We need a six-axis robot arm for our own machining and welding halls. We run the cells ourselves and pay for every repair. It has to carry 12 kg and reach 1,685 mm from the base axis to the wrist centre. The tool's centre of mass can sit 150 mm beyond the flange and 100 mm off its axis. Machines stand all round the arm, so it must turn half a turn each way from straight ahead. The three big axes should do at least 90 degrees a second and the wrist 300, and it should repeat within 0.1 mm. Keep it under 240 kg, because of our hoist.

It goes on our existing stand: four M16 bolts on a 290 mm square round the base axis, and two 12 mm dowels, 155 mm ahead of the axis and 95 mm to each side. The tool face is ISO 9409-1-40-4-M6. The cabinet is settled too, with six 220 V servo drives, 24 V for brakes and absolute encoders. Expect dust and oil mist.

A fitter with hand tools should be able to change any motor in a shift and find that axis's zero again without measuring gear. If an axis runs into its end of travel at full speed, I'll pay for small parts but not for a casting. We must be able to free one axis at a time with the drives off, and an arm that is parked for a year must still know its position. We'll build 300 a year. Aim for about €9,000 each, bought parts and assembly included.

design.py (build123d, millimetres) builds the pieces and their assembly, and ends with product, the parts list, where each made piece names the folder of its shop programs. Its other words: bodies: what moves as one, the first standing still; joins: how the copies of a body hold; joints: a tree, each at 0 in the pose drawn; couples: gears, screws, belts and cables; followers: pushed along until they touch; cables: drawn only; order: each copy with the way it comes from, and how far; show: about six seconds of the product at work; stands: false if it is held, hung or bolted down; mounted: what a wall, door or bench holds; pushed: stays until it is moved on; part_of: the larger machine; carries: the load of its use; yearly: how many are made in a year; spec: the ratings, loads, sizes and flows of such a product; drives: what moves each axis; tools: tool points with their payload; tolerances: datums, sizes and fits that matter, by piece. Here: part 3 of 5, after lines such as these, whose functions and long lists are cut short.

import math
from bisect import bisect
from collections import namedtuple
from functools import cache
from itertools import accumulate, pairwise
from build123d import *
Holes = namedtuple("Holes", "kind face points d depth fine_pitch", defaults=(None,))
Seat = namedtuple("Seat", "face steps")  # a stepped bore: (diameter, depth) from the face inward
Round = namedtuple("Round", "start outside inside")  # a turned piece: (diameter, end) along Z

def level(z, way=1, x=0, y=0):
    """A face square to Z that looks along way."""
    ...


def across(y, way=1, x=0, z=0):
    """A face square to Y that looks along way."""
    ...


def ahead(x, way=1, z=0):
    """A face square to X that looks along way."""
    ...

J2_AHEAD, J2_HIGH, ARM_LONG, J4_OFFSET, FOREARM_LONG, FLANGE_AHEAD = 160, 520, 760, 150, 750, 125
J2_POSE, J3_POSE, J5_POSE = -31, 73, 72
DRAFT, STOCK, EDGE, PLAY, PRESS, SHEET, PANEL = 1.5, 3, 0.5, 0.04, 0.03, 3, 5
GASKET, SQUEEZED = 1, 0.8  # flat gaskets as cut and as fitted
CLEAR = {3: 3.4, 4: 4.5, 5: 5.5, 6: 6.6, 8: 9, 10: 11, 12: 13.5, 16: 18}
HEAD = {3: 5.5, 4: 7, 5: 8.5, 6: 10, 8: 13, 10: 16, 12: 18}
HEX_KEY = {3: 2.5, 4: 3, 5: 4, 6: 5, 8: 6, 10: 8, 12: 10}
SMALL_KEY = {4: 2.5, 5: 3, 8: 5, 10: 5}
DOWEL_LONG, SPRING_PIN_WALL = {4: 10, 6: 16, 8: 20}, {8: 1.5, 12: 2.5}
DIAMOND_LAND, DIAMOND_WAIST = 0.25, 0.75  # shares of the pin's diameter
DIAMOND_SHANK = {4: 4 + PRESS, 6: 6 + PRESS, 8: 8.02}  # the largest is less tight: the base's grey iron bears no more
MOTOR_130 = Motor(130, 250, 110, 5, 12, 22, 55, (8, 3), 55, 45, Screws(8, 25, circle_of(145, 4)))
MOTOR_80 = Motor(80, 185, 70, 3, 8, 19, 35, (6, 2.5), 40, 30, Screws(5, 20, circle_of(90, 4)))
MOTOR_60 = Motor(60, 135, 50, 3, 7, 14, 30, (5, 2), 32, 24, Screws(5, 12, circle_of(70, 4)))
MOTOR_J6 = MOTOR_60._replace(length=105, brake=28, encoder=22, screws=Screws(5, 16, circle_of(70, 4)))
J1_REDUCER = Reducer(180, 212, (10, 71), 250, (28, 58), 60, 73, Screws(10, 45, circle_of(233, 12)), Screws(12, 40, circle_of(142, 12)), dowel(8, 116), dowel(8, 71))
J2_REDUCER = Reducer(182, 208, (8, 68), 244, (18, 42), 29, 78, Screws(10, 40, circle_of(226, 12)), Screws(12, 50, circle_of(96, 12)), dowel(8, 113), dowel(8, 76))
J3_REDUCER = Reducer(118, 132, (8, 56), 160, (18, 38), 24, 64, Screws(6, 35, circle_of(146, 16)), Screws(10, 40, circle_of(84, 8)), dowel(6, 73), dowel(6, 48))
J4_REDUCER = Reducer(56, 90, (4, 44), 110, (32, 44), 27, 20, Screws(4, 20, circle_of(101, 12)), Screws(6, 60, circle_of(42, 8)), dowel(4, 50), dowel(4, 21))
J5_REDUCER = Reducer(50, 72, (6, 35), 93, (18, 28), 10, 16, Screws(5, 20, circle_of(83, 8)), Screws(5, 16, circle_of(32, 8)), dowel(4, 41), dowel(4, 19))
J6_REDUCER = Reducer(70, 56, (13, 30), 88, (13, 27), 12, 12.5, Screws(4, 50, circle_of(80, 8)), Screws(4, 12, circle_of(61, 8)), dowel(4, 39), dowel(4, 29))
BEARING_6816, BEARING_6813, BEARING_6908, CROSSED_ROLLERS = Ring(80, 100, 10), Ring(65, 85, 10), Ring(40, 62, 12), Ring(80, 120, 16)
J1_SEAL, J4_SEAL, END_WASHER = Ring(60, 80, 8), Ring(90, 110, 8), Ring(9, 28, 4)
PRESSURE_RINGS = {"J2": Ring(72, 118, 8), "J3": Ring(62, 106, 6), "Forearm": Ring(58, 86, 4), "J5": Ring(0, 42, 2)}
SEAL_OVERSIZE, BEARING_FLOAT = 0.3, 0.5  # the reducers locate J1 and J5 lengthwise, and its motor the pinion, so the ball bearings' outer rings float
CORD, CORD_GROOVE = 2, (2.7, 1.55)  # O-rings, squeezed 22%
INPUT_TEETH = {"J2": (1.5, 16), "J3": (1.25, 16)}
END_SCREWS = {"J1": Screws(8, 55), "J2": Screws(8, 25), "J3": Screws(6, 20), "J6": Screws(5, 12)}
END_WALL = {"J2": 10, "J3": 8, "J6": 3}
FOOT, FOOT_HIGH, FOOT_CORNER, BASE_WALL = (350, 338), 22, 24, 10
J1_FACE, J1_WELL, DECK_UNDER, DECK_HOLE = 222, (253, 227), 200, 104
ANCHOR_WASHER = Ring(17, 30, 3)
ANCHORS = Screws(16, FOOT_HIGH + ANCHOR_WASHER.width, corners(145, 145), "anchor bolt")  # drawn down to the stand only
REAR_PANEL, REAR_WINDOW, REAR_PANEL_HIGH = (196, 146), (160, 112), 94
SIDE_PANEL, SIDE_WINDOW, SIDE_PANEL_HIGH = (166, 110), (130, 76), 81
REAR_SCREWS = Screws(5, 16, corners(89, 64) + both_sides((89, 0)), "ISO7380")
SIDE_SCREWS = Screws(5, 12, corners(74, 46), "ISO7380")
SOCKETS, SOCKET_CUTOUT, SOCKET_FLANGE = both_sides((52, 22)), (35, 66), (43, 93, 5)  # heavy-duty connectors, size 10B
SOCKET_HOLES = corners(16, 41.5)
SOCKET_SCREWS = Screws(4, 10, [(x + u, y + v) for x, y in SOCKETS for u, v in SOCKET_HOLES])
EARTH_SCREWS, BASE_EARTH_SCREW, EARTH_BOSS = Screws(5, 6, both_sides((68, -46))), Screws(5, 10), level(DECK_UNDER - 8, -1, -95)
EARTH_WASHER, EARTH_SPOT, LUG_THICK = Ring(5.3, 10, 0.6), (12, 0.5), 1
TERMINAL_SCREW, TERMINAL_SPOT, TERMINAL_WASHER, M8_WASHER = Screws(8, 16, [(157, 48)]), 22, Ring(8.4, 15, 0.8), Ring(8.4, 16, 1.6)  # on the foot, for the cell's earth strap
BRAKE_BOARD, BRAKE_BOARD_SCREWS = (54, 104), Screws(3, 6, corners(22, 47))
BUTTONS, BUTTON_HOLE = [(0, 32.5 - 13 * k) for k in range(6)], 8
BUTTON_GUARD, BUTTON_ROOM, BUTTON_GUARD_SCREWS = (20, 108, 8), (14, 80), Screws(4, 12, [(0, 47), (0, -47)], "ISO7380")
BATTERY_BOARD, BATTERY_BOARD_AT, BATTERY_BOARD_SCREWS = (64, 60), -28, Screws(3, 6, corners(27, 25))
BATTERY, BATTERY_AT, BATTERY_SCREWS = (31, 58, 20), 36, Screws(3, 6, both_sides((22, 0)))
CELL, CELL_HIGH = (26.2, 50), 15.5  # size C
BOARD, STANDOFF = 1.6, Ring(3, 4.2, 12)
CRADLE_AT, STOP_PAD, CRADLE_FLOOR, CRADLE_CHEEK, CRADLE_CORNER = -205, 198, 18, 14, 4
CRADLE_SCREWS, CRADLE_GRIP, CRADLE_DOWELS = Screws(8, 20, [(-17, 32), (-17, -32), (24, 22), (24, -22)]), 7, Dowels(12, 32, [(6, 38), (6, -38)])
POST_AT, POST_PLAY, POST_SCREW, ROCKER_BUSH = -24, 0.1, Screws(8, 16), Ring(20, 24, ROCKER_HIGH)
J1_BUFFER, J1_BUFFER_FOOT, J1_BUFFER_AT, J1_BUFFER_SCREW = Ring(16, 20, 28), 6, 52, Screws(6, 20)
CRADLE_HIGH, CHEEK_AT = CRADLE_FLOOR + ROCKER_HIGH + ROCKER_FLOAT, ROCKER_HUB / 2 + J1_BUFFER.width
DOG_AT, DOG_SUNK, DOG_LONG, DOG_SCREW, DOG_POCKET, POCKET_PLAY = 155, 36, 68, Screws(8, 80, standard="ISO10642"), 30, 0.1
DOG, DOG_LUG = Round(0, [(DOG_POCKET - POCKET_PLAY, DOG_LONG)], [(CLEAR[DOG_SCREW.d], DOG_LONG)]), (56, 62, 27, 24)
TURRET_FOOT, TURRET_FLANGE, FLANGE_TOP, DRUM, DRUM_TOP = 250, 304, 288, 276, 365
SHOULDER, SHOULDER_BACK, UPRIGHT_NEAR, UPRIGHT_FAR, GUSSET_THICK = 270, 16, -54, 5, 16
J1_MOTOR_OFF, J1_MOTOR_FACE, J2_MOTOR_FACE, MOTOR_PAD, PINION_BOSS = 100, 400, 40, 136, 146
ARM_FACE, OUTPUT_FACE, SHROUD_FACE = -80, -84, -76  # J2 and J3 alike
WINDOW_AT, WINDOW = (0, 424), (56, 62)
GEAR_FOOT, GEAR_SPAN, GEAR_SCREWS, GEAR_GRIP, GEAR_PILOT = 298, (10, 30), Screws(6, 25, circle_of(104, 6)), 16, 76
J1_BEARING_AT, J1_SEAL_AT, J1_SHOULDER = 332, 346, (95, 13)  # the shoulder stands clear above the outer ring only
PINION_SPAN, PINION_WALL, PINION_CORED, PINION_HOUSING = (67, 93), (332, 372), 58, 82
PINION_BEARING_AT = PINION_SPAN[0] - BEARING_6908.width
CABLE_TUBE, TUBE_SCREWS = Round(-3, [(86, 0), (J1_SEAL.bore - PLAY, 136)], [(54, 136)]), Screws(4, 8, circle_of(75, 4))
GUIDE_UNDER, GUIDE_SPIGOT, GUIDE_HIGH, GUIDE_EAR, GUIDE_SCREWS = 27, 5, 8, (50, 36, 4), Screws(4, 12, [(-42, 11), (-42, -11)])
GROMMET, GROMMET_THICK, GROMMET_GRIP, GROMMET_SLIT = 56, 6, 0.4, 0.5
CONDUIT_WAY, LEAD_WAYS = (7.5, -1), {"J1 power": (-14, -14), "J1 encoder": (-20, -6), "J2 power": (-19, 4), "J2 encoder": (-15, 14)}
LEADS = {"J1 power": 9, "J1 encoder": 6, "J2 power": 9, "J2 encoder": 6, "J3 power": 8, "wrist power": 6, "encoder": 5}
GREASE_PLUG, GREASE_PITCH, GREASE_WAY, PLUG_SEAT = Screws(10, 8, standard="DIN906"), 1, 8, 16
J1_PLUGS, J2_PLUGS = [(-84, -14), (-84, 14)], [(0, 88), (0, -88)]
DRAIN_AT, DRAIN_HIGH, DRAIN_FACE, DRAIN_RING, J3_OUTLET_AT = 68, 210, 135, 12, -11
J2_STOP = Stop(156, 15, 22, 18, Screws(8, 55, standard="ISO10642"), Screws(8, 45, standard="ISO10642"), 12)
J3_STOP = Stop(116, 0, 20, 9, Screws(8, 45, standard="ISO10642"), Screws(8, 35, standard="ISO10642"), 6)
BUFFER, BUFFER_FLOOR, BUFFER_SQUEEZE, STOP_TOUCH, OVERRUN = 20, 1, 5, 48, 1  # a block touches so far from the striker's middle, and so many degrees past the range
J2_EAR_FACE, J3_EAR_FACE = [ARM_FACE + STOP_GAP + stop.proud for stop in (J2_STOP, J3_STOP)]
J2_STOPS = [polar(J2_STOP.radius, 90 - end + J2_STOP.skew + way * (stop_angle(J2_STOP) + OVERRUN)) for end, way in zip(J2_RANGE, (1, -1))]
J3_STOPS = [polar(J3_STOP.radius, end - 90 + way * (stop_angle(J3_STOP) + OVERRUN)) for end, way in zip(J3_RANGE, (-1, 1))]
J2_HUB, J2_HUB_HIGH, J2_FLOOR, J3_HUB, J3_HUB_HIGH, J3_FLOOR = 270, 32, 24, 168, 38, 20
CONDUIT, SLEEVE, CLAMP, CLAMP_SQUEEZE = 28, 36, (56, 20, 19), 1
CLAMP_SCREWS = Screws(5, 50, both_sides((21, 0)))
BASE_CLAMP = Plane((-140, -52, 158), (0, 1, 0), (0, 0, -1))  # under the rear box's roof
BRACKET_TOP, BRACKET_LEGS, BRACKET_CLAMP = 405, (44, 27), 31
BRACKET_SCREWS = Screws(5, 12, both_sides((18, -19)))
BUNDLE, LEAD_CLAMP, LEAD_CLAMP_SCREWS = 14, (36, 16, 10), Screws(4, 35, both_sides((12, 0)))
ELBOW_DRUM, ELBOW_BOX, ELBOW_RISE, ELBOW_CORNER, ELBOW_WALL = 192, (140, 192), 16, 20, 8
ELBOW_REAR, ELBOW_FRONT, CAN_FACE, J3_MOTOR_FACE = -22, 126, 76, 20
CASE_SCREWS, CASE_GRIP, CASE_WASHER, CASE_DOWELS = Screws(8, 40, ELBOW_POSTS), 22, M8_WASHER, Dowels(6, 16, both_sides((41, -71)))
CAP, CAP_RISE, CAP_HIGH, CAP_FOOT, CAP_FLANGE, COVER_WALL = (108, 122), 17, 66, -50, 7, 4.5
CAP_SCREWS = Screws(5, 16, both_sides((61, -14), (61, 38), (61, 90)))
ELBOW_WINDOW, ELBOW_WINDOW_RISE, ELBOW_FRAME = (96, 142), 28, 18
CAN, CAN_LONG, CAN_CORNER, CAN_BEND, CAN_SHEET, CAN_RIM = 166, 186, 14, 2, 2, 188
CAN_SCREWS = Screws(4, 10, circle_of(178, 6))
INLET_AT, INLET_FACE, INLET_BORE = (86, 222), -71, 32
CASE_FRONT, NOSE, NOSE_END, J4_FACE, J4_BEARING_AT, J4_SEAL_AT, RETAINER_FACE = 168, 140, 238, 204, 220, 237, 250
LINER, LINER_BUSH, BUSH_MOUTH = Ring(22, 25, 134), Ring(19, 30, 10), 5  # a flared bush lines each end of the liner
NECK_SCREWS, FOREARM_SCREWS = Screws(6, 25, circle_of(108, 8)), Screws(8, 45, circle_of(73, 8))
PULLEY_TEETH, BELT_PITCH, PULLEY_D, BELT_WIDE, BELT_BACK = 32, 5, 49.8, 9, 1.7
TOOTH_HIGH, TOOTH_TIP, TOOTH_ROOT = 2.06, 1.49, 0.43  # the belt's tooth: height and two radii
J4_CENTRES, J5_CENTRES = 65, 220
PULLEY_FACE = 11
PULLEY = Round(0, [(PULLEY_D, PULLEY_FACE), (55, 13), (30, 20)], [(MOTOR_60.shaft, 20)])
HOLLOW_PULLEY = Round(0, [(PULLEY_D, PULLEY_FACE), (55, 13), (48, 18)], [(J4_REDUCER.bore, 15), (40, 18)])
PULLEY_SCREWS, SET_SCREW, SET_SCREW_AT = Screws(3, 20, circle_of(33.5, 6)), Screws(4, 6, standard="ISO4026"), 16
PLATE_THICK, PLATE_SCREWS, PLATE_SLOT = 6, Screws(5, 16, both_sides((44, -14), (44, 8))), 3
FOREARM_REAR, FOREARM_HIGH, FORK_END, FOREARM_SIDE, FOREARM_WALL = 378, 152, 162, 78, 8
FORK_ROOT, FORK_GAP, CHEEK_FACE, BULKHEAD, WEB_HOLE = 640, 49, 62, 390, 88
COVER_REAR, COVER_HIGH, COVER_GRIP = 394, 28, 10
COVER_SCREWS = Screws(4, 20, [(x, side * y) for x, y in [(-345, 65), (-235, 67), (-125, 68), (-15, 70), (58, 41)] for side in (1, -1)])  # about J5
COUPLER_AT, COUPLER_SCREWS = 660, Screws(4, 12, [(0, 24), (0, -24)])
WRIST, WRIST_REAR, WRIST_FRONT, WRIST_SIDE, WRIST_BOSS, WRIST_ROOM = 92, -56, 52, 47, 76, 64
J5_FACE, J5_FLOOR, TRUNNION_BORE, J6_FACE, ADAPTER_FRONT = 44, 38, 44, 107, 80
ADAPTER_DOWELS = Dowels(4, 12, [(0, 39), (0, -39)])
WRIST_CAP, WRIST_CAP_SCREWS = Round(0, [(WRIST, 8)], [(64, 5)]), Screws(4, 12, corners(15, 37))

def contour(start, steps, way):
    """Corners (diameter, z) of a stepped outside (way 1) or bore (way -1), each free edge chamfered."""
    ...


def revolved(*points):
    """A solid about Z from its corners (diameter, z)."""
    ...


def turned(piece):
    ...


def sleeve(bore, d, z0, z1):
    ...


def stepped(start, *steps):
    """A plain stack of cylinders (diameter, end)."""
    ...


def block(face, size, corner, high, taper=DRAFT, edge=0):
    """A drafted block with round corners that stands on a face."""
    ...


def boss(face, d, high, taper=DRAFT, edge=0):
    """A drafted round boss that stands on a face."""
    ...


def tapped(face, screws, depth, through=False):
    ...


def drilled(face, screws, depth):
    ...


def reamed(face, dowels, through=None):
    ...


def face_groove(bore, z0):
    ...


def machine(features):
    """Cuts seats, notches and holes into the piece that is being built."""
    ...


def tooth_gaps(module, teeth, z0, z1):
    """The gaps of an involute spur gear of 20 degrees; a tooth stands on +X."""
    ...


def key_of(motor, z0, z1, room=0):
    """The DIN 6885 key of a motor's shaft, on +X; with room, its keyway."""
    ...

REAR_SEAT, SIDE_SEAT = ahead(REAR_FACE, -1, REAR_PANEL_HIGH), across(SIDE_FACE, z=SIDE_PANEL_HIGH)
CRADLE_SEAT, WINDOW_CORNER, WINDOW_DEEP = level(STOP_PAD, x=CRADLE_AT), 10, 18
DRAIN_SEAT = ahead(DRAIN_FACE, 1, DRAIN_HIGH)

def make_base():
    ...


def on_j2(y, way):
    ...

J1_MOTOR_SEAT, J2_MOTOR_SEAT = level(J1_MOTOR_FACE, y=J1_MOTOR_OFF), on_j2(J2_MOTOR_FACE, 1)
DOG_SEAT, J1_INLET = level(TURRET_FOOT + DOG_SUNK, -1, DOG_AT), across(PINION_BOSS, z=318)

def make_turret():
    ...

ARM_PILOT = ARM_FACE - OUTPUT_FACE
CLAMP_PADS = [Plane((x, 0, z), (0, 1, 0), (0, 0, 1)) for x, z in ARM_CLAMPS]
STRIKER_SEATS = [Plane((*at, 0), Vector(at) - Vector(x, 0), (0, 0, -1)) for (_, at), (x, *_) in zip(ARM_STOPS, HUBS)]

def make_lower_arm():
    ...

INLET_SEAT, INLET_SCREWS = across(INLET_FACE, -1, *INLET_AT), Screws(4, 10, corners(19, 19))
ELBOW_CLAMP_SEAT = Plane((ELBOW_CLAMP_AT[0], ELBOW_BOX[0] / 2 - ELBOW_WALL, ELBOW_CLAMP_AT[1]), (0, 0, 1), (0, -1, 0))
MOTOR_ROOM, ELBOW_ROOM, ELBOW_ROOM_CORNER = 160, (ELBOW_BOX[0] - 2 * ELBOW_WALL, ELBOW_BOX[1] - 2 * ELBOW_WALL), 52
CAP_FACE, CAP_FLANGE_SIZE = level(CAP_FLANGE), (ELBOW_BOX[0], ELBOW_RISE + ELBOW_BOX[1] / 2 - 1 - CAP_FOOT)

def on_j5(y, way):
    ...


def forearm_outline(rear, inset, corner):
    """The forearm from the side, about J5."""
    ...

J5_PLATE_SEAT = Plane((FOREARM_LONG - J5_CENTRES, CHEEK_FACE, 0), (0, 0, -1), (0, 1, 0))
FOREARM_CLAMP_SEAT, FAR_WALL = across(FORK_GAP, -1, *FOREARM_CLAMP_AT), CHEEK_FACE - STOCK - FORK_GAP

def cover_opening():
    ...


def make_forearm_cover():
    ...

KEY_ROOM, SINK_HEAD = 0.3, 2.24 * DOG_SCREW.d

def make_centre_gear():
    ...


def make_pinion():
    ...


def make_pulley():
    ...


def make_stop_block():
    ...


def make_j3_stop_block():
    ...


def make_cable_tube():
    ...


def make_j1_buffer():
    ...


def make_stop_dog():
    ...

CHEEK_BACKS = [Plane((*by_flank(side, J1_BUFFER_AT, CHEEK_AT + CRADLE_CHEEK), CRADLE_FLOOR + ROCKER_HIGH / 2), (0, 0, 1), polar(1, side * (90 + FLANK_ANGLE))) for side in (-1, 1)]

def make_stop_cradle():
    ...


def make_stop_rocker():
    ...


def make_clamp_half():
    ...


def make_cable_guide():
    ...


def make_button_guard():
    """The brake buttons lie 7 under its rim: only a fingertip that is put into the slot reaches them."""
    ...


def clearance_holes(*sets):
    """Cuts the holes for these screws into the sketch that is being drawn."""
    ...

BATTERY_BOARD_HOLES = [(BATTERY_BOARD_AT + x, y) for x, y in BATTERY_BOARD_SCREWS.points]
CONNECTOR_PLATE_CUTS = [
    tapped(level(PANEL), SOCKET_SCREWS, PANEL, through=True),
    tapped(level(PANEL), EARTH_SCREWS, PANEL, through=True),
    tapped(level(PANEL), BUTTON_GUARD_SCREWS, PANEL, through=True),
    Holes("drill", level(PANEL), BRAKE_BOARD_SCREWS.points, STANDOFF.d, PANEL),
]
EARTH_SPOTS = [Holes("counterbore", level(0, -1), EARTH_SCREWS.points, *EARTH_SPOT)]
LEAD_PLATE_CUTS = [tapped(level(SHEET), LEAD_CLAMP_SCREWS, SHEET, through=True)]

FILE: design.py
SIDE_COVER_CUTS = [tapped(level(SHEET, x=BATTERY_AT), BATTERY_SCREWS, SHEET, through=True), Holes("drill", level(SHEET), BATTERY_BOARD_HOLES, STANDOFF.d, SHEET)]
MOTOR_PLATE_CUTS = [Seat(level(0, -1), [(MOTOR_60.pilot, PLATE_THICK + 1)]), tapped(level(0, -1), MOTOR_60.screws, PLATE_THICK, through=True)]


def make_connector_plate():
    with BuildPart() as plate:
        with BuildSketch():
            RectangleRounded(*REAR_PANEL, 8)
            clearance_holes(REAR_SCREWS)
            with Locations(*SOCKETS):
                RectangleRounded(*SOCKET_CUTOUT, 3, mode=Mode.SUBTRACT)
            with Locations(*BUTTONS):
                Circle(BUTTON_HOLE / 2, mode=Mode.SUBTRACT)
        extrude(amount=PANEL)
        machine(CONNECTOR_PLATE_CUTS + EARTH_SPOTS)
    return plate.part


def make_side_cover():
    with BuildPart() as cover:
        with BuildSketch():
            RectangleRounded(*SIDE_PANEL, 8)
            clearance_holes(SIDE_SCREWS)
        extrude(amount=SHEET)
        machine(SIDE_COVER_CUTS)
    return cover.part


def panel_gasket(panel, window, screws):
    with BuildPart() as gasket:
        with BuildSketch():
            RectangleRounded(*panel, 8)
            RectangleRounded(*window, WINDOW_CORNER, mode=Mode.SUBTRACT)
            clearance_holes(screws)
        extrude(amount=GASKET)
    return gasket.part


def make_connector_gasket():
    return panel_gasket(REAR_PANEL, REAR_WINDOW, REAR_SCREWS)


def make_side_gasket():
    return panel_gasket(SIDE_PANEL, SIDE_WINDOW, SIDE_SCREWS)


def make_elbow_gasket():
    with BuildPart() as gasket:
        with BuildSketch():
            with Locations((0, CAP_FOOT + CAP_FLANGE_SIZE[1] / 2)):
                RectangleRounded(*CAP_FLANGE_SIZE, 18)
            with Locations((0, ELBOW_WINDOW_RISE)):
                RectangleRounded(*ELBOW_WINDOW, 16, mode=Mode.SUBTRACT)
            clearance_holes(CAP_SCREWS)
        extrude(amount=GASKET)
    return gasket.part


def make_forearm_gasket():
    with BuildPart() as gasket:
        with BuildSketch():
            add(forearm_outline(COVER_REAR, 2, 14))
            add(cover_opening(), mode=Mode.SUBTRACT)
            clearance_holes(COVER_SCREWS)
        extrude(amount=GASKET)
    return gasket.part


def ring_gasket(d, bore, screws):
    with BuildPart() as gasket:
        with BuildSketch():
            Circle(d / 2)
            Circle(bore / 2, mode=Mode.SUBTRACT)
            clearance_holes(screws)
        extrude(amount=GASKET)
    return gasket.part


def make_can_gasket():
    return ring_gasket(CAN_RIM, MOTOR_ROOM, CAN_SCREWS)


def make_wrist_gasket():
    return ring_gasket(WRIST, WRIST_ROOM, WRIST_CAP_SCREWS)


def make_cable_grommet():
    """Each cable is laid in through a slit; the conduit's hole is long, as it passes aslant."""
    with BuildPart() as grommet:
        with BuildSketch():
            Circle((GROMMET + GROMMET_GRIP) / 2)
            with Locations(CONDUIT_WAY):
                SlotCenterToCenter(2, CONDUIT - GROMMET_GRIP, rotation=90, mode=Mode.SUBTRACT)
            for lead, at in LEAD_WAYS.items():
                with Locations(at):
                    Circle((LEADS[lead] - GROMMET_GRIP) / 2, mode=Mode.SUBTRACT)
            for x, y in (CONDUIT_WAY, *LEAD_WAYS.values()):
                with Locations(Pos(x, y) * Rot(0, 0, math.degrees(math.atan2(y, x)))):
                    Rectangle(GROMMET / 2, GROMMET_SLIT, align=(Align.MIN, Align.CENTER), mode=Mode.SUBTRACT)
        extrude(amount=GROMMET_THICK)
    return grommet.part


def arm_buffer(stop):
    with BuildPart() as buffer:
        with BuildSketch():
            Circle(BUFFER / 2)
        extrude(amount=stop.buffer)
    return buffer.part


def make_j2_buffer():
    return arm_buffer(J2_STOP)


def make_j3_buffer():
    return arm_buffer(J3_STOP)


RING_SCREWS = {"J2": J2_REDUCER.output_screws, "J3": J3_REDUCER.output_screws, "Forearm": FOREARM_SCREWS, "J5": J5_REDUCER.output_screws}


def pressure_ring_holes(name):
    thick = PRESSURE_RINGS[name].width
    return [drilled(level(thick), RING_SCREWS[name], thick)]


def make_pressure_ring(name):
    with BuildPart() as ring:
        add(make_washer(PRESSURE_RINGS[name]))
        machine(pressure_ring_holes(name))
    return ring.part


def motor_plate_outline():
    with BuildSketch() as outline:
        Rectangle(MOTOR_60.square + 2, MOTOR_60.square)
        with Locations((0, -3)):
            Rectangle(102, 40)
        fillet(outline.vertices(), 3)
        with Locations(*PLATE_SCREWS.points):
            SlotCenterToCenter(PLATE_SLOT, CLEAR[PLATE_SCREWS.d], rotation=90, mode=Mode.SUBTRACT)
        Circle(MOTOR_60.pilot / 2 - 1, mode=Mode.SUBTRACT)
    return outline.sketch


def make_motor_plate():
    with BuildPart() as plate:
        extrude(motor_plate_outline(), PLATE_THICK)
        machine(MOTOR_PLATE_CUTS)
    return plate.part


def make_clamp_plate():
    with BuildPart() as plate:
        with BuildSketch():
            RectangleRounded(*CLAMP[:2], 2)
            clearance_holes(CLAMP_SCREWS)
        extrude(amount=SHEET)
    return plate.part


def make_lead_clamp_plate():
    with BuildPart() as plate:
        with BuildSketch():
            RectangleRounded(*LEAD_CLAMP[:2], 2)
        extrude(amount=SHEET)
        machine(LEAD_PLATE_CUTS)
    return plate.part


def make_harness_bracket():
    out, down = BRACKET_LEGS
    with BuildPart() as bracket:
        with BuildSketch(Plane.YZ) as side:
            Polygon((0, 0), (-out, 0), (-out, -SHEET), (-SHEET, -SHEET), (-SHEET, -down), (0, -down), align=None)
            fillet(side.vertices().sort_by_distance((0, 0, 0))[1], SHEET)
            fillet(side.vertices().sort_by_distance((0, 0, 0))[0], 2 * SHEET)
        extrude(amount=CLAMP[0] / 2, both=True)
        machine([drilled(across(0), BRACKET_SCREWS, SHEET), drilled(level(0, y=-BRACKET_CLAMP), CLAMP_SCREWS, SHEET)])
    return bracket.part


def circuit_board(size, screws):
    with BuildPart() as board:
        with BuildSketch():
            Rectangle(*size)
            with Locations(*screws.points):
                Circle(1.6, mode=Mode.SUBTRACT)
        extrude(amount=BOARD)
    return board.part


def make_brake_release_board():
    return circuit_board(BRAKE_BOARD, BRAKE_BOARD_SCREWS)


def make_battery_board():
    return circuit_board(BATTERY_BOARD, BATTERY_BOARD_SCREWS)


# Servo motors: the flange lies on Z = 0, the shaft points up and the sockets to +Y

SHAFT_SHOULDER = 10
Plug = namedtuple("Plug", "body tongue")  # a flat plug on a motor of frame 60 or 80
LEAD_PLUGS = [Plug((20, 26, 14), (14, 18, 6)), Plug((12, 18, 10), (7, 12, 5))]  # power with brake, and encoder: neither mates with the other's socket
LEAD_OUTLET, LEAD_SHIFT = (8.4, 14, 8), 4.6  # the J6 motor has flying leads
Elbow = namedtuple("Elbow", "at root thread d out tail")  # a round angled plug on a motor of frame 130
POWER_PLUG, ENCODER_PLUG = Elbow(-92, 69, 28, 30, 136, 66), Elbow(-234, 60, 18, 22, 112, 72)


def stator_long(motor):
    return motor.length - motor.brake - motor.encoder


def lead_seats(motor):
    """Where the power and the encoder lead leave a small motor; each runs off along its seat's Y."""
    side, brake_end = motor.square / 2, motor.encoder - motor.length
    if motor == MOTOR_J6:
        return [across(side, 1, LEAD_SHIFT, brake_end + 10).location, across(side, 1, -LEAD_SHIFT, 10 - motor.length).location]
    return [across(side, z=brake_end + motor.brake / 2).location, across(side, z=brake_end - motor.encoder / 2).location * Rot(0, 0, 90)]


def lead_socket(motor, which):
    """Gives the brake or encoder that is being built its socket, or its lead's outlet."""
    seat = lead_seats(motor)[which]
    if motor == MOTOR_J6:
        add(block(seat, LEAD_OUTLET[:2], 1.5, LEAD_OUTLET[2], 0, 1))
    else:
        add(seat * make_lead_plug(LEAD_PLUGS[which], PRESS), mode=Mode.SUBTRACT)


def motor_section(motor):
    screws = motor.screws
    between_heads = 2 * math.hypot(*screws.points[0]) - HEAD[screws.d] - 3
    with BuildSketch() as section:
        Rectangle(motor.square, motor.square)
        Rectangle(between_heads, between_heads, rotation=45, mode=Mode.INTERSECT)
        fillet(section.vertices(), motor.square / 16)
    return section.sketch


def round_socket(plug):
    with BuildPart() as socket:
        add(block(across(plug.root - 12, z=plug.at), (plug.thread + 6, plug.thread + 6), 3, 12, 0))
        add(boss(across(plug.root, z=plug.at), plug.thread, 14, 0))
    return socket.part

def make_stator(motor):
    long, screws = stator_long(motor), motor.screws
    with BuildPart() as stator:
        with BuildSketch():
            Rectangle(motor.square, motor.square)
            Circle(math.hypot(*screws.points[0]) + screws.d, mode=Mode.INTERSECT)
            clearance_holes(screws)
        extrude(amount=-motor.flange)
        extrude(motor_section(motor), -long)
        add(revolved((0, 0), *contour(0, [(motor.pilot - PLAY, motor.pilot_high)], 1)[2:], (0, motor.pilot_high)))
        add(sleeve(0, motor.pilot - PLAY, 0, motor.pilot_high - EDGE))
        add(stepped(-long, (motor.shaft + 3.1, 8 - long), (motor.square / 2 + 1, -motor.flange), (motor.shaft + 3.1, motor.pilot_high)), mode=Mode.SUBTRACT)
        if motor == MOTOR_130:
            add(round_socket(POWER_PLUG))
    return stator.part


def make_rotor(motor, end_screw=END_SCREWS["J6"]):
    journal = motor.shaft + 3
    with BuildPart() as rotor:
        add(stepped(motor.encoder / 2 - motor.length, (journal, 10 - stator_long(motor)), (motor.square / 2, -motor.flange - 2), (journal, SHAFT_SHOULDER), (motor.shaft - 0.01, motor.shaft_long)))
        chamfer(rotor.edges().sort_by(Axis.Z)[-1], EDGE)
        add(key_of(motor, SHAFT_SHOULDER + 1, motor.shaft_long - 2))
        add(sleeve(0, end_screw.d, motor.shaft_long - 2.5 * end_screw.d, motor.shaft_long), mode=Mode.SUBTRACT)
    return rotor.part


def make_brake(motor):
    with BuildPart() as brake:
        extrude(level(-stator_long(motor)) * motor_section(motor), -motor.brake)
        add(sleeve(0, motor.shaft + 3.1, -motor.length, 0), mode=Mode.SUBTRACT)
        if motor != MOTOR_130:
            lead_socket(motor, 0)
    return brake.part


def make_encoder(motor):
    face = level(motor.encoder - motor.length, -1)
    with BuildPart() as encoder:
        if motor == MOTOR_130:
            add(boss(face, 116, motor.encoder, edge=6))
            add(round_socket(ENCODER_PLUG))
        else:
            extrude(face * motor_section(motor), motor.encoder)
            fillet(encoder.edges().group_by(Axis.Z)[0], 2)
            lead_socket(motor, 1)
        add(boss(face, motor.shaft + 3.1, motor.encoder / 2 + 1, 0), mode=Mode.SUBTRACT)
    return encoder.part


@cache
def make_lead_plug(size, under=0):
    with BuildPart() as plug:
        add(block(level(0), size.body[:2], 1.5, size.body[2], 0, 1))
        with BuildSketch() as tongue:
            Rectangle(size.tongue[0] - under, size.tongue[1] - under)
            chamfer(tongue.vertices().sort_by_distance((9, 9, 0))[0], 1.5)  # its key
        extrude(amount=-size.tongue[2])
    return plug.part


def make_angled_plug(plug):
    with BuildPart() as body:
        with BuildLine(Plane.YZ):
            FilletPolyline((plug.root, plug.at), (plug.out, plug.at), (plug.out, plug.at + plug.tail - 24), radius=0.6 * plug.d)
        with BuildSketch(across(plug.root, z=plug.at)):
            Circle(plug.d / 2)
        sweep()
        add(boss(across(plug.root, z=plug.at), plug.d + 6, 20, 0, 2))
        add(boss(level(plug.at + plug.tail - 30, y=plug.out), plug.d + 7, 12, 0, 2))
        add(boss(level(plug.at + plug.tail - 18, y=plug.out), plug.d - 3, 18, 12))
        add(boss(across(plug.root, z=plug.at), plug.thread, 15, 0), mode=Mode.SUBTRACT)
    return body.part


# Reducers: the output face lies on Z = 0, the motor's side is up. Their teeth and rollers aren't drawn.

OUTPUT_RINGS = {J1_REDUCER.bore: 64, J2_REDUCER.bore: 40, J3_REDUCER.bore: 40}
RING_ON_PILOT = 7


def output_depth(reducer):
    return 2 * reducer.output_screws.d + 1


def reducer_ring(reducer, bore):
    with BuildPart() as ring:
        add(turned(Round(reducer.body_span[0], [(reducer.body - PLAY, reducer.body_span[1])], [(bore, reducer.body_span[1])])))
        add(turned(Round(reducer.flange_span[0], [(reducer.flange, reducer.flange_span[1])], [(bore + 2, reducer.flange_span[1])])))
        face, thick = level(reducer.flange_span[1]), reducer.flange_span[1] - reducer.flange_span[0]
        machine([drilled(face, reducer.case_screws, thick), reamed(face, reducer.case_dowel, through=thick)])
    return ring.part


def reducer_hub(reducer):
    with BuildPart() as hub:
        add(turned(Round(0, [(reducer.output - PLAY, reducer.length)], [(reducer.bore, reducer.length)])))
        machine([tapped(level(0, -1), reducer.output_screws, output_depth(reducer), through=True), reamed(level(0, -1), reducer.output_dowel)])
    return hub.part


def make_cycloidal_case(reducer):
    wide, deep = CORD_GROOVE
    at = reducer.flange_span[1] + RING_ON_PILOT
    with BuildPart() as case:
        add(reducer_ring(reducer, reducer.output + 0.06))
        add(sleeve(reducer.output - 7.9, reducer.output + 2, reducer.body_span[0] + 12, reducer.body_span[1] - 12))  # pin ring, between the main bearings
        add(sleeve(reducer.body - 2 * deep, reducer.body, at - wide / 2, at + wide / 2), mode=Mode.SUBTRACT)
    return case.part


def make_cycloidal_carrier(reducer):
    with BuildPart() as carrier:
        add(reducer_hub(reducer))
        add(sleeve(reducer.output - 8, reducer.output, reducer.body_span[0] + 11.95, reducer.body_span[1] - 11.95), mode=Mode.SUBTRACT)
        add(face_groove(OUTPUT_RINGS[reducer.bore], 0), mode=Mode.SUBTRACT)
        if reducer == J1_REDUCER:
            add(stepped(20, (GEAR_PILOT + 0.1, reducer.length - 10), (121, reducer.length)), mode=Mode.SUBTRACT)
            machine([tapped(level(0, -1), TUBE_SCREWS, 8, through=True), Holes("drill", level(reducer.length), [(DRAIN_AT, 0)], GREASE_WAY, reducer.length)])
        else:
            add(sleeve(0, 38, reducer.length - 20, reducer.length), mode=Mode.SUBTRACT)
    return carrier.part


def make_j1_input():
    face = GEAR_FOOT - J1_FACE
    with BuildPart() as shaft:
        add(turned(Round(21, [(GEAR_PILOT, face - 12), (120, face), (GEAR_PILOT - PLAY, face + 4)], [(64, face + 4)])))
        machine([tapped(level(face), GEAR_SCREWS, 12, through=True)])
    return shaft.part


def keyed_socket(motor, joint, end):
    """What a motor's shaft, key and end screw take out of a reducer's input."""
    screw = END_SCREWS[joint]
    with BuildPart() as socket:
        add(stepped(SHAFT_SHOULDER, (motor.shaft, motor.shaft_long + EDGE), (CLEAR[screw.d], motor.shaft_long + END_WALL[joint]), (HEAD[screw.d] + 1, end)))
        add(key_of(motor, SHAFT_SHOULDER, motor.shaft_long, KEY_ROOM))
    return socket.part


def make_input_gear(motor, joint):
    (module, teeth), hub, end = INPUT_TEETH[joint], motor.shaft_long + 7, motor.shaft_long + 30
    with BuildPart() as gear:
        add(stepped(SHAFT_SHOULDER, (motor.shaft + 14, hub), (module * (teeth + 2), end)))
        add(tooth_gaps(module, teeth, hub + 6, end), mode=Mode.SUBTRACT)
        add(keyed_socket(motor, joint, end), mode=Mode.SUBTRACT)
    return gear.part


def cup_of(reducer):
    return min(reducer.output, reducer.body - 12)


def make_circular_spline(reducer, shaft):
    end = reducer.body_span[1]
    with BuildPart() as case:
        add(reducer_ring(reducer, cup_of(reducer) + 0.06))
        add(sleeve(shaft + 0.1, cup_of(reducer) + 2, end - 3, end))
    return case.part


def make_flexspline(reducer):
    with BuildPart() as output:
        add(reducer_hub(reducer))
        add(sleeve(cup_of(reducer) - 2, cup_of(reducer) - PLAY, reducer.length - 1, reducer.body_span[1] - 3.05))
    return output.part


def wave_cam(reducer):
    with BuildPart() as cam:
        with BuildSketch(level(reducer.body_span[1] - 4)):
            Ellipse(cup_of(reducer) / 2 - 1.05, cup_of(reducer) / 2 - 1.8)
        extrude(amount=-9)
    return cam.part


J4_INPUT_END, J5_INPUT_END, J5_INPUT, J6_INPUT = 50, 37, 20, 24


def make_j4_wave_generator():
    with BuildPart() as shaft:
        add(wave_cam(J4_REDUCER))
        add(sleeve(0, HOLLOW_PULLEY.inside[1][0] - PLAY, J4_REDUCER.length + 1, J4_INPUT_END))
        Hole(J4_REDUCER.bore / 2)
        machine([tapped(level(J4_INPUT_END), PULLEY_SCREWS, 7, through=True)])
    return shaft.part


def make_j5_wave_generator():
    end = J5_INPUT_END + PULLEY.outside[-1][1]
    with BuildPart() as shaft:
        add(wave_cam(J5_REDUCER))
        add(stepped(J5_REDUCER.length + 1, (J5_INPUT, J5_INPUT_END), (MOTOR_60.shaft - 0.01, end)))
        add(key_of(MOTOR_60, J5_INPUT_END + 1, end - 1))
    return shaft.part


def make_j6_wave_generator():
    reach = J6_FACE - WRIST_FRONT
    with BuildPart() as hub:
        add(level(reach, -1) * wave_cam(J6_REDUCER))
        add(sleeve(0, J6_INPUT, SHAFT_SHOULDER, MOTOR_J6.shaft_long))
        add(keyed_socket(MOTOR_J6, "J6", reach), mode=Mode.SUBTRACT)
    return hub.part


# Standard parts

def hexagon(face, across_flats, high):
    with BuildPart() as prism:
        with BuildSketch(face):
            RegularPolygon(across_flats / 2, 6, major_radius=False)
        extrude(amount=high)
    return prism.part


@cache
def make_screw(standard, d, length):
    tip = min(0.12 * d, 0.6)
    shank = [(0, -length), (d - 2 * tip, -length), (d, tip - length)]
    with BuildPart() as screw:
        if standard == "ISO4762":
            add(revolved(*shank, (d, 0), (HEAD[d], 0), (HEAD[d], 0.9 * d), (HEAD[d] - 0.18 * d, d), (0, d)))
            add(hexagon(level(d), HEX_KEY[d], -0.55 * d), mode=Mode.SUBTRACT)
        elif standard == "ISO7380":
            add(revolved(*shank, (d, 0), (1.9 * d, 0), (1.9 * d, 0.15 * d), (1.72 * d, 0.26 * d), (1.3 * d, 0.45 * d), (0.8 * d, 0.55 * d), (0, 0.55 * d)))
            add(hexagon(level(0.55 * d), SMALL_KEY[d], -0.35 * d), mode=Mode.SUBTRACT)
        elif standard == "ISO10642":
            add(revolved(*shank, (d, -0.62 * d), (2.24 * d, 0), (0, 0)))
            add(hexagon(level(0), SMALL_KEY[d], -0.44 * d), mode=Mode.SUBTRACT)
        elif standard in ("ISO4026", "DIN906"):
            add(revolved(*shank, (d, 0), (0, 0)))
            add(hexagon(level(0), d / 2, -0.39 * length), mode=Mode.SUBTRACT)
        else:
            add(hexagon(level(0), 1.5 * d, 0.625 * d))
            add(revolved((0, 0), (2.5 * d, 0), (2.5 * d, 0.3 * d), (1.5 * d, 0.625 * d), (0, 0.625 * d)), mode=Mode.INTERSECT)
            add(revolved(*shank, (d, 0), (0, 0)))
    return screw.part


def make_clamp_nut():
    with BuildPart() as nut:
        add(hexagon(level(0), 8, 4.7))
        add(boss(level(4.7), 7.5, 1.5, 20))
        Hole(CLAMP_SCREWS.d / 2)
    return nut.part


def make_spring_pin(d, long):
    """As fitted; it is sold 0.5 to 0.8 oversize."""
    with BuildPart() as pin:
        add(make_dowel(d + PRESS, long))
        Hole(d / 2 - SPRING_PIN_WALL[d])
        Box(d, 0.6, 2 * long, align=(Align.MIN, Align.CENTER, Align.CENTER), mode=Mode.SUBTRACT)
    return pin.part


@cache
def make_dowel(d, long):
    return revolved((0, 0), (0.8 * d, 0), (d, 0.1 * d), (d, long - 0.1 * d), (0.8 * d, long), (0, long))


@cache
def make_diamond_pin(d, long):
    """Its shank, a press fit, lies under Z = 0; its head bears on two lands, toward +X and -X."""
    with BuildPart() as pin:
        with BuildSketch():
            Polygon(*[(r * x, r * y) for r in (d / 2, -d / 2) for x, y in ((1, -DIAMOND_LAND), (1, DIAMOND_LAND), (0, DIAMOND_WAIST))], align=None)
        extrude(amount=long / 2)
        add(Pos(0, 0, -long / 2) * make_dowel(d - PLAY, long), mode=Mode.INTERSECT)
        add(revolved((0, 0), (DIAMOND_SHANK[d], 0), (DIAMOND_SHANK[d], 0.1 * d - long / 2), (0.8 * d, -long / 2), (0, -long / 2)))
    return pin.part


def make_washer(ring):
    return sleeve(ring.bore, ring.d, 0, ring.width)


def make_rocker_bush():
    bore, d, long = ROCKER_BUSH
    return turned(Round(0, [(d + PRESS, long)], [(bore, long)]))


def make_bearing_ring(ring, outer):
    middle = (ring.bore + ring.d) / 2
    bore, d, room = (middle + 0.1, ring.d, 0.05) if outer else (ring.bore, middle, 0)
    with BuildPart() as race:
        add(turned(Round(0, [(d, ring.width)], [(bore, ring.width)])))
        add(sleeve(middle, middle + 2 + 2 * room, 3 - room, ring.width - 3 + room), mode=Mode.SUBTRACT if outer else Mode.ADD)
    return race.part


def make_lip_seal(ring):
    bore, d, wide = ring._replace(d=ring.d + SEAL_OVERSIZE)
    return revolved((d, 0), (d, wide), (bore + 2, wide), (bore + 2, 4), (bore - 0.4, 2), (bore + 2, 0.5), (bore + 4.5, 0.5), (bore + 4.5, wide - 2), (d - 3, wide - 2), (d - 3, 0))


def make_liner_bush():
    bore, d, long = LINER_BUSH
    with BuildPart() as bush:
        add(revolved((bore, -long), (LINER.bore - 1, -long), (LINER.bore + PRESS, 1 - long), (LINER.bore + PRESS, 0), (d, 0), (d, BUSH_MOUTH), (bore, BUSH_MOUTH)))
        fillet(bush.edges().group_by(Axis.Z)[-1].sort_by(SortBy.RADIUS)[0], BUSH_MOUTH)
    return bush.part


def make_o_ring(bore):
    with BuildPart() as ring:
        Torus((bore + CORD) / 2, CORD / 2)
    return ring.part


def make_belt(centres):
    rim, per_half = PULLEY_D / 2, PULLEY_TEETH // 2
    spans = [Pos(side * rim, -y) for side in (1, -1) for y in range(BELT_PITCH, centres, BELT_PITCH)]
    wraps = [Pos(0, y) * Rot(0, 0, way * 180 * k / per_half) * Pos(rim, 0) for y, way in ((0, 1), (-centres, -1)) for k in range(per_half + 1)]
    with BuildSketch() as inside:
        with Locations((0, -centres / 2)):
            SlotCenterToCenter(centres, PULLEY_D, rotation=90)
        with Locations(*spans, *wraps):
            SlotOverall(2 * TOOTH_HIGH, 2 * TOOTH_TIP, mode=Mode.SUBTRACT)
        fillet(inside.vertices().filter_by(lambda v: math.hypot(v.X, max(v.Y, -centres - v.Y, 0)) > rim - 0.01), TOOTH_ROOT)
    with BuildPart() as belt:
        with BuildSketch():
            with Locations((0, -centres / 2)):
                SlotCenterToCenter(centres, PULLEY_D + 2 * BELT_BACK, rotation=90)
            add(inside.sketch, mode=Mode.SUBTRACT)
        extrude(amount=BELT_WIDE)
    return belt.part


def make_blanking_cap():
    """Its bead catches behind the wall, however the cored hole comes out."""
    d, wall = WEB_HOLE, -FOREARM_WALL
    return revolved((0, 2), (d + 5, 2), (d + 5, 0), (d + 1, 0), (d + 1, wall), (d + 4, wall - 1), (d - 3, wall - 6), (d - 8, wall - 6), (d - 8, -1), (0, -1))


# Electrical parts

SOCKET_DEEP, RELIEF_DEEP, INLET_OUT, INLET_DEEP, COUPLER = 18, 30, 16, 6, (24, 34, 16)


def make_base_connector(pins):
    with BuildPart() as housing:
        with BuildSketch():
            RectangleRounded(*SOCKET_FLANGE[:2], 4)
            clearance_holes(SOCKET_SCREWS._replace(points=SOCKET_HOLES))
        extrude(amount=SOCKET_FLANGE[2])
        add(block(level(0), (SOCKET_FLANGE[0], 73), 5, 28, 0, 1))
        add(block(level(0, -1), (SOCKET_CUTOUT[0] - 1, SOCKET_CUTOUT[1] - 1), 3, SOCKET_DEEP, 0))
        add(boss(level(0, -1), SOCKET_CUTOUT[0] - 2, RELIEF_DEEP, 0, 1))  # the cable clamp, drawn solid
        add(block(level(28, -1), SOCKET_CUTOUT, 3, 12, 0), mode=Mode.SUBTRACT)
        if not pins:
            add(block(level(16), (SOCKET_CUTOUT[0] - 6, SOCKET_CUTOUT[1] - 12), 2, 8, 0))
        with Locations((0, 0, 20)), GridLocations(4.6, 7.5, 6, 7):  # contacts
            Cylinder(0.8, 8, mode=Mode.ADD if pins else Mode.SUBTRACT)
        with BuildSketch(level(14, y=-24)):  # locking lever
            RectangleRounded(SOCKET_FLANGE[0] + 8, 60, 5)
            with Locations((0, 4)):
                Rectangle(SOCKET_FLANGE[0] - 1, 60, mode=Mode.SUBTRACT)
        extrude(amount=10)
    return housing.part


def make_harness_gland():
    with BuildPart() as gland:
        with BuildSketch():
            RectangleRounded(48, 48, 5)
            clearance_holes(INLET_SCREWS)
        extrude(amount=4)
        add(stepped(-INLET_DEEP, (INLET_BORE - 0.3, 0), (SLEEVE + 6, INLET_OUT)))
        Hole(CONDUIT / 2 - 1)
    return gland.part


def eared_box(size, screws, ear):
    with BuildPart() as box:
        with BuildSketch():
            SlotCenterPoint((0, 0), screws.points[0], 10)
            clearance_holes(screws)
        extrude(amount=ear)
        add(block(level(0), size[:2], 3, size[2], 0, 1.5))
    return box.part


CELL_PLACE = across(-CELL[1] / 2, z=CELL_HIGH)


def make_battery_holder():
    with BuildPart() as holder:
        add(eared_box(BATTERY, BATTERY_SCREWS, SHEET))
        add(boss(CELL_PLACE, *CELL, 0), mode=Mode.SUBTRACT)
    return holder.part


def make_cell():
    return stepped(0, (CELL[0], CELL[1] - 1.5), (7.5, CELL[1]))


def make_wrist_connector():
    return eared_box(COUPLER, COUPLER_SCREWS, SHEET)


def make_stem_grommet():
    """Its thin lip closes round a button's stem of 3.5, which ends 1 above the plate."""
    d = BUTTON_HOLE
    return revolved((d, 0.8), (d + 3, 0.8), (d + 3, 0), (d + 0.5, 0), (d + 0.5, -PANEL), (d + 1.6, -PANEL), (d - 1, -PANEL - 2), (d - 2, -PANEL - 2),
                    (d - 2, -1.4), (3.2, -1.4), (3.2, -1), (d - 2, -1))


def make_earth_lug():
    with BuildPart() as lug:
        with BuildSketch():
            Circle(5)
            Rectangle(16, 5, align=(Align.MIN, Align.CENTER))
            Circle(EARTH_WASHER.bore / 2, mode=Mode.SUBTRACT)
        extrude(amount=LUG_THICK)
        add(boss(ahead(9, 1, 2.8), 5, 8, 0))
    return lug.part


# Where the links and their drives lie

ARM = on_j2(ARM_FACE, -1).location * Rot(0, 0, 90 - J2_POSE)
ELBOW = Pos(J2_AHEAD, 0, J2_HIGH) * Rot(0, J2_POSE, 0) * Pos(0, 0, ARM_LONG) * Rot(0, J3_POSE, 0)
ROLL = ELBOW * Pos(0, 0, J4_OFFSET)
TILT = ROLL * Pos(FOREARM_LONG, 0, 0) * Rot(0, J5_POSE, 0)
FLIP = Rot(180, 0, 0)


def on(*frames, z=0):
    """Faces and places, each within the one before, and a shift along the last one's Z."""
    place = Location()
    for frame in frames:
        place *= frame.location if isinstance(frame, Plane) else frame
    return place * Pos(0, 0, z)


def fitted(screws, *frames, z=0):
    return [on(*frames, z=z) * Pos(x, y) * make_screw(screws.standard, screws.d, screws.length) for x, y in screws.points]


def pinned(dowels, *frames, z=0):
    """Diamond pins that stand with their shanks in a face."""
    return [on(*frames, z=z) * Pos(x, y) * make_diamond_pin(dowels.d, dowels.length) for x, y in dowels.points]


def pin_pair(dowels, *frames):
    """A round dowel and a diamond pin that stand half in a face."""
    (x0, y0), (x1, y1) = dowels.points
    lands = math.degrees(math.atan2(y1 - y0, x1 - x0)) + 90
    return on(*frames, Pos(x0, y0), z=-dowels.length / 2) * make_dowel(*dowels[:2]), on(*frames, Pos(x1, y1), Rot(0, 0, lands)) * make_diamond_pin(*dowels[:2])


def clocked(reducer, case, output, seat=1):
    """The pins of a reducer's case, in the face of its flange that is seated, and of its output; their heads stand in the reducer."""
    return pinned(reducer.case_dowel, case, level(reducer.flange_span[seat], -1 if seat else 1)) + pinned(reducer.output_dowel, output)


J4_AXIS, J6_AXIS = on(ROLL, ahead(0)), on(TILT, ahead(0))
J1_UNIT, J2_UNIT, J3_UNIT = on(level(J1_FACE)), on(on_j2(OUTPUT_FACE, 1)), on(ELBOW, across(OUTPUT_FACE))
J4_UNIT, J5_UNIT, J6_UNIT = on(ROLL, ahead(J4_FACE, -1)), on(ROLL, on_j5(J5_FACE, 1)), on(TILT, ahead(J6_FACE, -1))
J2_OUTPUT, J3_OUTPUT = on(ARM, level(ARM_PILOT, -1)), on(ARM, level(ARM_PILOT, -1, ARM_LONG))
J1_GEAR, J1_MOTOR = on(Rot(0, 0, -90), z=GEAR_FOOT), on(J1_MOTOR_SEAT, FLIP, Rot(0, 0, 90))
J2_MOTOR, J3_MOTOR = on(on_j2(J2_MOTOR_FACE, -1)), on(ELBOW, across(J3_MOTOR_FACE, -1))
J4_PLATE, J5_MOTOR = on(ROLL, ahead(ELBOW_FRONT - PLATE_THICK, 1, J4_CENTRES)), on(ROLL, J5_PLATE_SEAT)
J4_MOTOR, J6_MOTOR = on(J4_PLATE, Rot(0, 0, 180)), on(J6_AXIS, Rot(0, 0, 90), z=WRIST_FRONT)
SMALL_MOTORS = [(J3_MOTOR, MOTOR_80), (J4_MOTOR, MOTOR_60), (J5_MOTOR, MOTOR_60), (J6_MOTOR, MOTOR_J6)]
LEAD_SEATS = [[on(place, seat) for seat in lead_seats(motor)] for place, motor in SMALL_MOTORS]
PULLEYS = [on(J4_MOTOR, level(MOTOR_60.shaft_long), FLIP), on(J5_MOTOR, level(MOTOR_60.shaft_long), FLIP), on(J5_UNIT, z=J5_INPUT_END)]
J4_PULLEY = on(J4_UNIT, level(J4_INPUT_END + HOLLOW_PULLEY.inside[0][1]), FLIP)
BELT_AT = MOTOR_60.shaft_long - (PULLEY_FACE + BELT_WIDE) / 2
REAR_PLATE, SIDE_PLATE = on(REAR_SEAT, z=SQUEEZED), on(SIDE_SEAT, z=SQUEEZED)
BRAKE_BOARD_PLACE = on(REAR_PLATE, z=PANEL - STANDOFF.width - BOARD)
BATTERY_BOARD_PLACE, BATTERY_PLACE = on(SIDE_PLATE, level(SHEET - STANDOFF.width, -1, BATTERY_BOARD_AT)), on(SIDE_PLATE, level(0, -1, BATTERY_AT))
X1_EARTH, X2_EARTH = [on(REAR_PLATE, level(EARTH_SPOT[1], -1, *at), Rot(0, 0, turn)) for at, turn in zip(EARTH_SCREWS.points, (0, 180))]
EARTH_POINTS = [X1_EARTH, on(EARTH_BOSS), X2_EARTH]
LUGS = [on(point, z=EARTH_WASHER.width) for point in EARTH_POINTS]
BRACKET = Pos(WINDOW_AT[0], UPRIGHT_NEAR, BRACKET_TOP)
CLAMPS = [BRACKET * Pos(0, -BRACKET_CLAMP), *[on(ARM, pad) for pad in CLAMP_PADS], on(BASE_CLAMP)]
LEAD_CLAMPS = [(on(ELBOW, ELBOW_CLAMP_SEAT), ELBOW_WALL), (on(ROLL, FOREARM_CLAMP_SEAT), FAR_WALL)]
J2_STRIKER, J3_STRIKER = [on(ARM, seat) for seat in STRIKER_SEATS]
J2_BLOCKS = [on(on_j2(J2_EAR_FACE + J2_STOP.sunk, -1), Pos(at)) for at in J2_STOPS]
J3_BLOCKS = [on(ELBOW, across(J3_EAR_FACE + J3_STOP.sunk, -1, *at)) for at in J3_STOPS]
POST = on(CRADLE_SEAT, Pos(POST_AT, 0))
CHEEKS = [on(CRADLE_SEAT, back) for back in CHEEK_BACKS]
TRUNNION_PLACE, CARTRIDGE_PLACE = on(TILT, across(-WRIST_SIDE, -1)), on(ROLL, on_j5(-CHEEK_FACE, -1))
J5_BEARING = on(CARTRIDGE_PLACE, FLIP, z=BEARING_FLOAT)


def pilot_ring(reducer):
    """As it sits, stretched into its groove."""
    return make_o_ring(reducer.body - 3)


if __name__ == "__main__":
    stator_130, rotor_130, brake_130, encoder_130 = make_stator(MOTOR_130), make_rotor(MOTOR_130, END_SCREWS["J1"]), make_brake(MOTOR_130), make_encoder(MOTOR_130)
    stator_60, rotor_60, brake_60, encoder_60 = make_stator(MOTOR_60), make_rotor(MOTOR_60), make_brake(MOTOR_60), make_encoder(MOTOR_60)
    pulley, motor_plate, clamp_half, clamp_plate = make_pulley(), make_motor_plate(), make_clamp_half(), make_clamp_plate()
    stop_block, j3_stop_block, j1_buffer = make_stop_block(), make_j3_stop_block(), make_j1_buffer()
    forearm_cover, forearm_gasket = make_forearm_cover(), make_forearm_gasket()
    case_dowel, case_diamond_pin = pin_pair(CASE_DOWELS, J4_AXIS, level(ELBOW_FRONT))
    adapter_dowel, adapter_diamond_pin = pin_pair(ADAPTER_DOWELS, J6_AXIS, level(WRIST_FRONT, -1))
    assembly = Compound(children=[
        Location() * make_base(),  # Base-1
        *[Pos(x, y, FOOT_HIGH) * make_washer(ANCHOR_WASHER) for x, y in ANCHORS.points],  # Anchor washer
        *fitted(ANCHORS, z=FOOT_HIGH + ANCHOR_WASHER.width),  # Anchor bolt
        on(REAR_SEAT) * make_connector_gasket(),  # Connector gasket-1
        REAR_PLATE * make_connector_plate(),  # Connector plate-1
        *fitted(REAR_SCREWS, REAR_PLATE, z=PANEL),  # Rear panel screw
        REAR_PLATE * Pos(*SOCKETS[0], PANEL) * make_base_connector(pins=True),  # Base connector-1
        REAR_PLATE * Pos(*SOCKETS[1], PANEL) * make_base_connector(pins=False),  # Signal connector-1
        *fitted(SOCKET_SCREWS, REAR_PLATE, z=PANEL + SOCKET_FLANGE[2]),  # Connector screw
        *[REAR_PLATE * Pos(x, y, PANEL) * make_stem_grommet() for x, y in BUTTONS],  # Stem grommet
        on(REAR_PLATE, z=PANEL) * make_button_guard(),  # Button guard-1
        *fitted(BUTTON_GUARD_SCREWS, REAR_PLATE, z=PANEL + BUTTON_GUARD[2]),  # Button guard screw
        *[place * make_washer(EARTH_WASHER) for place in EARTH_POINTS],  # Earth washer
        *[place * make_earth_lug() for place in LUGS],  # Earth lug
        *fitted(BASE_EARTH_SCREW, LUGS[1], z=LUG_THICK),  # Base earth screw
        *fitted(EARTH_SCREWS, REAR_PLATE, level(EARTH_SPOT[1], -1), z=EARTH_WASHER.width + LUG_THICK),  # Earth screw
        Pos(*TERMINAL_SCREW.points[0], FOOT_HIGH) * make_washer(TERMINAL_WASHER),  # Earth terminal washer-1
        Pos(*TERMINAL_SCREW.points[0], FOOT_HIGH + TERMINAL_WASHER.width) * make_washer(M8_WASHER),  # Strap washer-1
        *fitted(TERMINAL_SCREW, z=FOOT_HIGH + TERMINAL_WASHER.width + M8_WASHER.width),  # Earth terminal screw
        *[on(REAR_PLATE, level(PANEL, -1, *at)) * make_washer(STANDOFF) for at in BRAKE_BOARD_SCREWS.points],  # Standoff
        BRAKE_BOARD_PLACE * make_brake_release_board(),  # Brake release board-1
        *fitted(BRAKE_BOARD_SCREWS, BRAKE_BOARD_PLACE, FLIP),  # Board screw
        on(SIDE_SEAT) * make_side_gasket(),  # Side gasket-1
        SIDE_PLATE * make_side_cover(),  # Side cover-1
        *fitted(SIDE_SCREWS, SIDE_PLATE, z=SHEET),  # Side panel screw
        *[on(SIDE_PLATE, level(SHEET, -1, *at)) * make_washer(STANDOFF) for at in BATTERY_BOARD_HOLES],  # Standoff
        BATTERY_BOARD_PLACE * make_battery_board(),  # Battery board-1
        *fitted(BATTERY_BOARD_SCREWS, BATTERY_BOARD_PLACE, z=BOARD),  # Board screw
        BATTERY_PLACE * make_battery_holder(),  # Battery holder-1
        on(BATTERY_PLACE, CELL_PLACE) * make_cell(),  # Cell-1
        *fitted(BATTERY_SCREWS, BATTERY_PLACE, z=SHEET),  # Holder screw
        on(CRADLE_SEAT) * make_stop_cradle(),  # Stop cradle-1
        *fitted(CRADLE_SCREWS, CRADLE_SEAT, z=CRADLE_GRIP),  # Cradle screw
        *[on(CRADLE_SEAT, Pos(at), z=-CRADLE_DOWELS.length / 2) * make_spring_pin(*CRADLE_DOWELS[:2]) for at in CRADLE_DOWELS.points],  # Cradle dowel
        *[on(place, z=-CRADLE_CHEEK - J1_BUFFER.width) * j1_buffer for place in CHEEKS],  # J1 buffer
        *[fitted(J1_BUFFER_SCREW, place)[0] for place in CHEEKS],  # J1 buffer screw
        on(POST, z=CRADLE_FLOOR) * make_stop_rocker(),  # Stop rocker-1
        on(POST, z=CRADLE_FLOOR) * make_rocker_bush(),  # Rocker bush-1
        on(POST, z=CRADLE_HIGH) * make_washer(END_WASHER),  # End washer-1
        *fitted(POST_SCREW, POST, z=CRADLE_HIGH + END_WASHER.width),  # Post screw

        J1_UNIT * make_cycloidal_carrier(J1_REDUCER),  # J1 reducer carrier-1
        J1_UNIT * make_cycloidal_case(J1_REDUCER),  # J1 reducer case-1
        on(J1_GEAR, z=J1_FACE - GEAR_FOOT) * make_j1_input(),  # J1 reducer input-1
        on(J1_UNIT, z=J1_REDUCER.flange_span[1] + RING_ON_PILOT) * pilot_ring(J1_REDUCER),  # J1 case O-ring-1
        *fitted(J1_REDUCER.output_screws, level(DECK_UNDER, -1)),  # J1 carrier screw
        *fitted(J1_REDUCER.case_screws, J1_UNIT, level(J1_REDUCER.flange_span[0], -1)),  # J1 case screw
        *clocked(J1_REDUCER, J1_UNIT, J1_UNIT),  # J1 dowel
        Pos(DRAIN_AT, 0, J1_FACE - CORD_GROOVE[1] / 2) * make_o_ring(DRAIN_RING),  # Drain O-ring-1
        J1_UNIT * make_cable_tube(),  # Cable tube-1
        on(J1_UNIT, z=CORD_GROOVE[1] / 2) * make_o_ring(OUTPUT_RINGS[J1_REDUCER.bore]),  # Tube O-ring-1
        *fitted(TUBE_SCREWS, J1_UNIT, level(CABLE_TUBE.start, -1)),  # Tube screw
        J1_GEAR * make_centre_gear(),  # Centre gear-1
        *fitted(GEAR_SCREWS, J1_GEAR, z=GEAR_GRIP),  # Gear screw

        Pos(0, 0, J1_BEARING_AT) * make_bearing_ring(BEARING_6816, False),  # J1 bearing inner ring-1
        Pos(0, 0, J1_BEARING_AT) * make_bearing_ring(BEARING_6816, True),  # J1 bearing outer ring-1
        Pos(0, 0, J1_SEAL_AT) * make_lip_seal(J1_SEAL),  # J1 lip seal-1
        Location() * make_turret(),  # Turret-1
        Pos(0, 0, DRUM_TOP) * make_cable_guide(),  # Cable guide-1
        Pos(0, 0, DRUM_TOP) * make_cable_grommet(),  # Cable grommet-1
        *fitted(GUIDE_SCREWS, z=DRUM_TOP + GUIDE_EAR[2]),  # Guide screw
        on(DOG_SEAT) * make_stop_dog(),  # Stop dog-1
        *fitted(DOG_SCREW, DOG_SEAT, z=DOG.outside[0][1]),  # Dog screw
        *[place * stator_130 for place in (J1_MOTOR, J2_MOTOR)],  # Main motor stator
        *[place * rotor_130 for place in (J1_MOTOR, J2_MOTOR)],  # Main motor rotor
        *[place * brake_130 for place in (J1_MOTOR, J2_MOTOR)],  # Main motor brake
        *[place * encoder_130 for place in (J1_MOTOR, J2_MOTOR)],  # Main motor encoder
        *[place * make_angled_plug(POWER_PLUG) for place in (J1_MOTOR, J2_MOTOR)],  # Power plug
        *[place * make_angled_plug(ENCODER_PLUG) for place in (J1_MOTOR, J2_MOTOR)],  # Encoder plug
        *[on(place, z=CORD_GROOVE[1] / 2) * make_o_ring(MOTOR_130.pilot) for place in (J1_MOTOR, J2_MOTOR)],  # Main flange O-ring
        *fitted(MOTOR_130.screws, J1_MOTOR, FLIP, z=MOTOR_130.flange),  # J1 flange screw
        J1_MOTOR * make_pinion(),  # Pinion-1
        on(J1_MOTOR, z=PINION_BEARING_AT) * make_bearing_ring(BEARING_6908, False),  # Pinion bearing inner ring-1
        on(J1_MOTOR, z=PINION_BEARING_AT) * make_bearing_ring(BEARING_6908, True),  # Pinion bearing outer ring-1
        on(J1_MOTOR, z=PINION_SPAN[1]) * make_washer(END_WASHER),  # End washer-2
        *fitted(END_SCREWS["J1"], J1_MOTOR, z=PINION_SPAN[1] + END_WASHER.width),  # J1 end screw
        *fitted(GREASE_PLUG._replace(points=J1_PLUGS), z=DRUM_TOP),  # Grease plug
        *fitted(GREASE_PLUG, J1_INLET),  # Grease plug
        *fitted(GREASE_PLUG, DRAIN_SEAT),  # Grease plug

        J2_UNIT * make_cycloidal_case(J2_REDUCER),  # J2 reducer case-1
        J2_OUTPUT * make_cycloidal_carrier(J2_REDUCER),  # J2 reducer carrier-1
        J2_MOTOR * make_input_gear(MOTOR_130, "J2"),  # J2 input gear-1
        on(J2_UNIT, z=J2_REDUCER.flange_span[1] + RING_ON_PILOT) * pilot_ring(J2_REDUCER),  # J2 case O-ring-1
        *[on(place, z=CORD_GROOVE[1] / 2) * make_o_ring(OUTPUT_RINGS[J2_REDUCER.bore]) for place in (J2_OUTPUT, J3_OUTPUT)],  # Carrier O-ring
        *fitted(J2_REDUCER.case_screws, J2_UNIT, level(J2_REDUCER.flange_span[0], -1)),  # J2 case screw
        *clocked(J2_REDUCER, J2_UNIT, J2_OUTPUT),  # J2 dowel
        *fitted(MOTOR_130.screws, J2_MOTOR, FLIP, z=MOTOR_130.flange),  # J2 flange screw
        *fitted(END_SCREWS["J2"], J2_MOTOR, z=MOTOR_130.shaft_long + END_WALL["J2"]),  # J2 end screw
        *fitted(GREASE_PLUG._replace(points=J2_PLUGS), on_j2(SHOULDER_BACK, 1)),  # Grease plug
        ARM * make_lower_arm(),  # Lower arm-1
        on(ARM, z=J2_FLOOR) * make_pressure_ring("J2"),  # J2 pressure ring-1
        *fitted(J2_REDUCER.output_screws, ARM, z=J2_FLOOR + PRESSURE_RINGS["J2"].width),  # J2 carrier screw
        on(ARM, level(J3_FLOOR, x=ARM_LONG)) * make_pressure_ring("J3"),  # J3 pressure ring-1
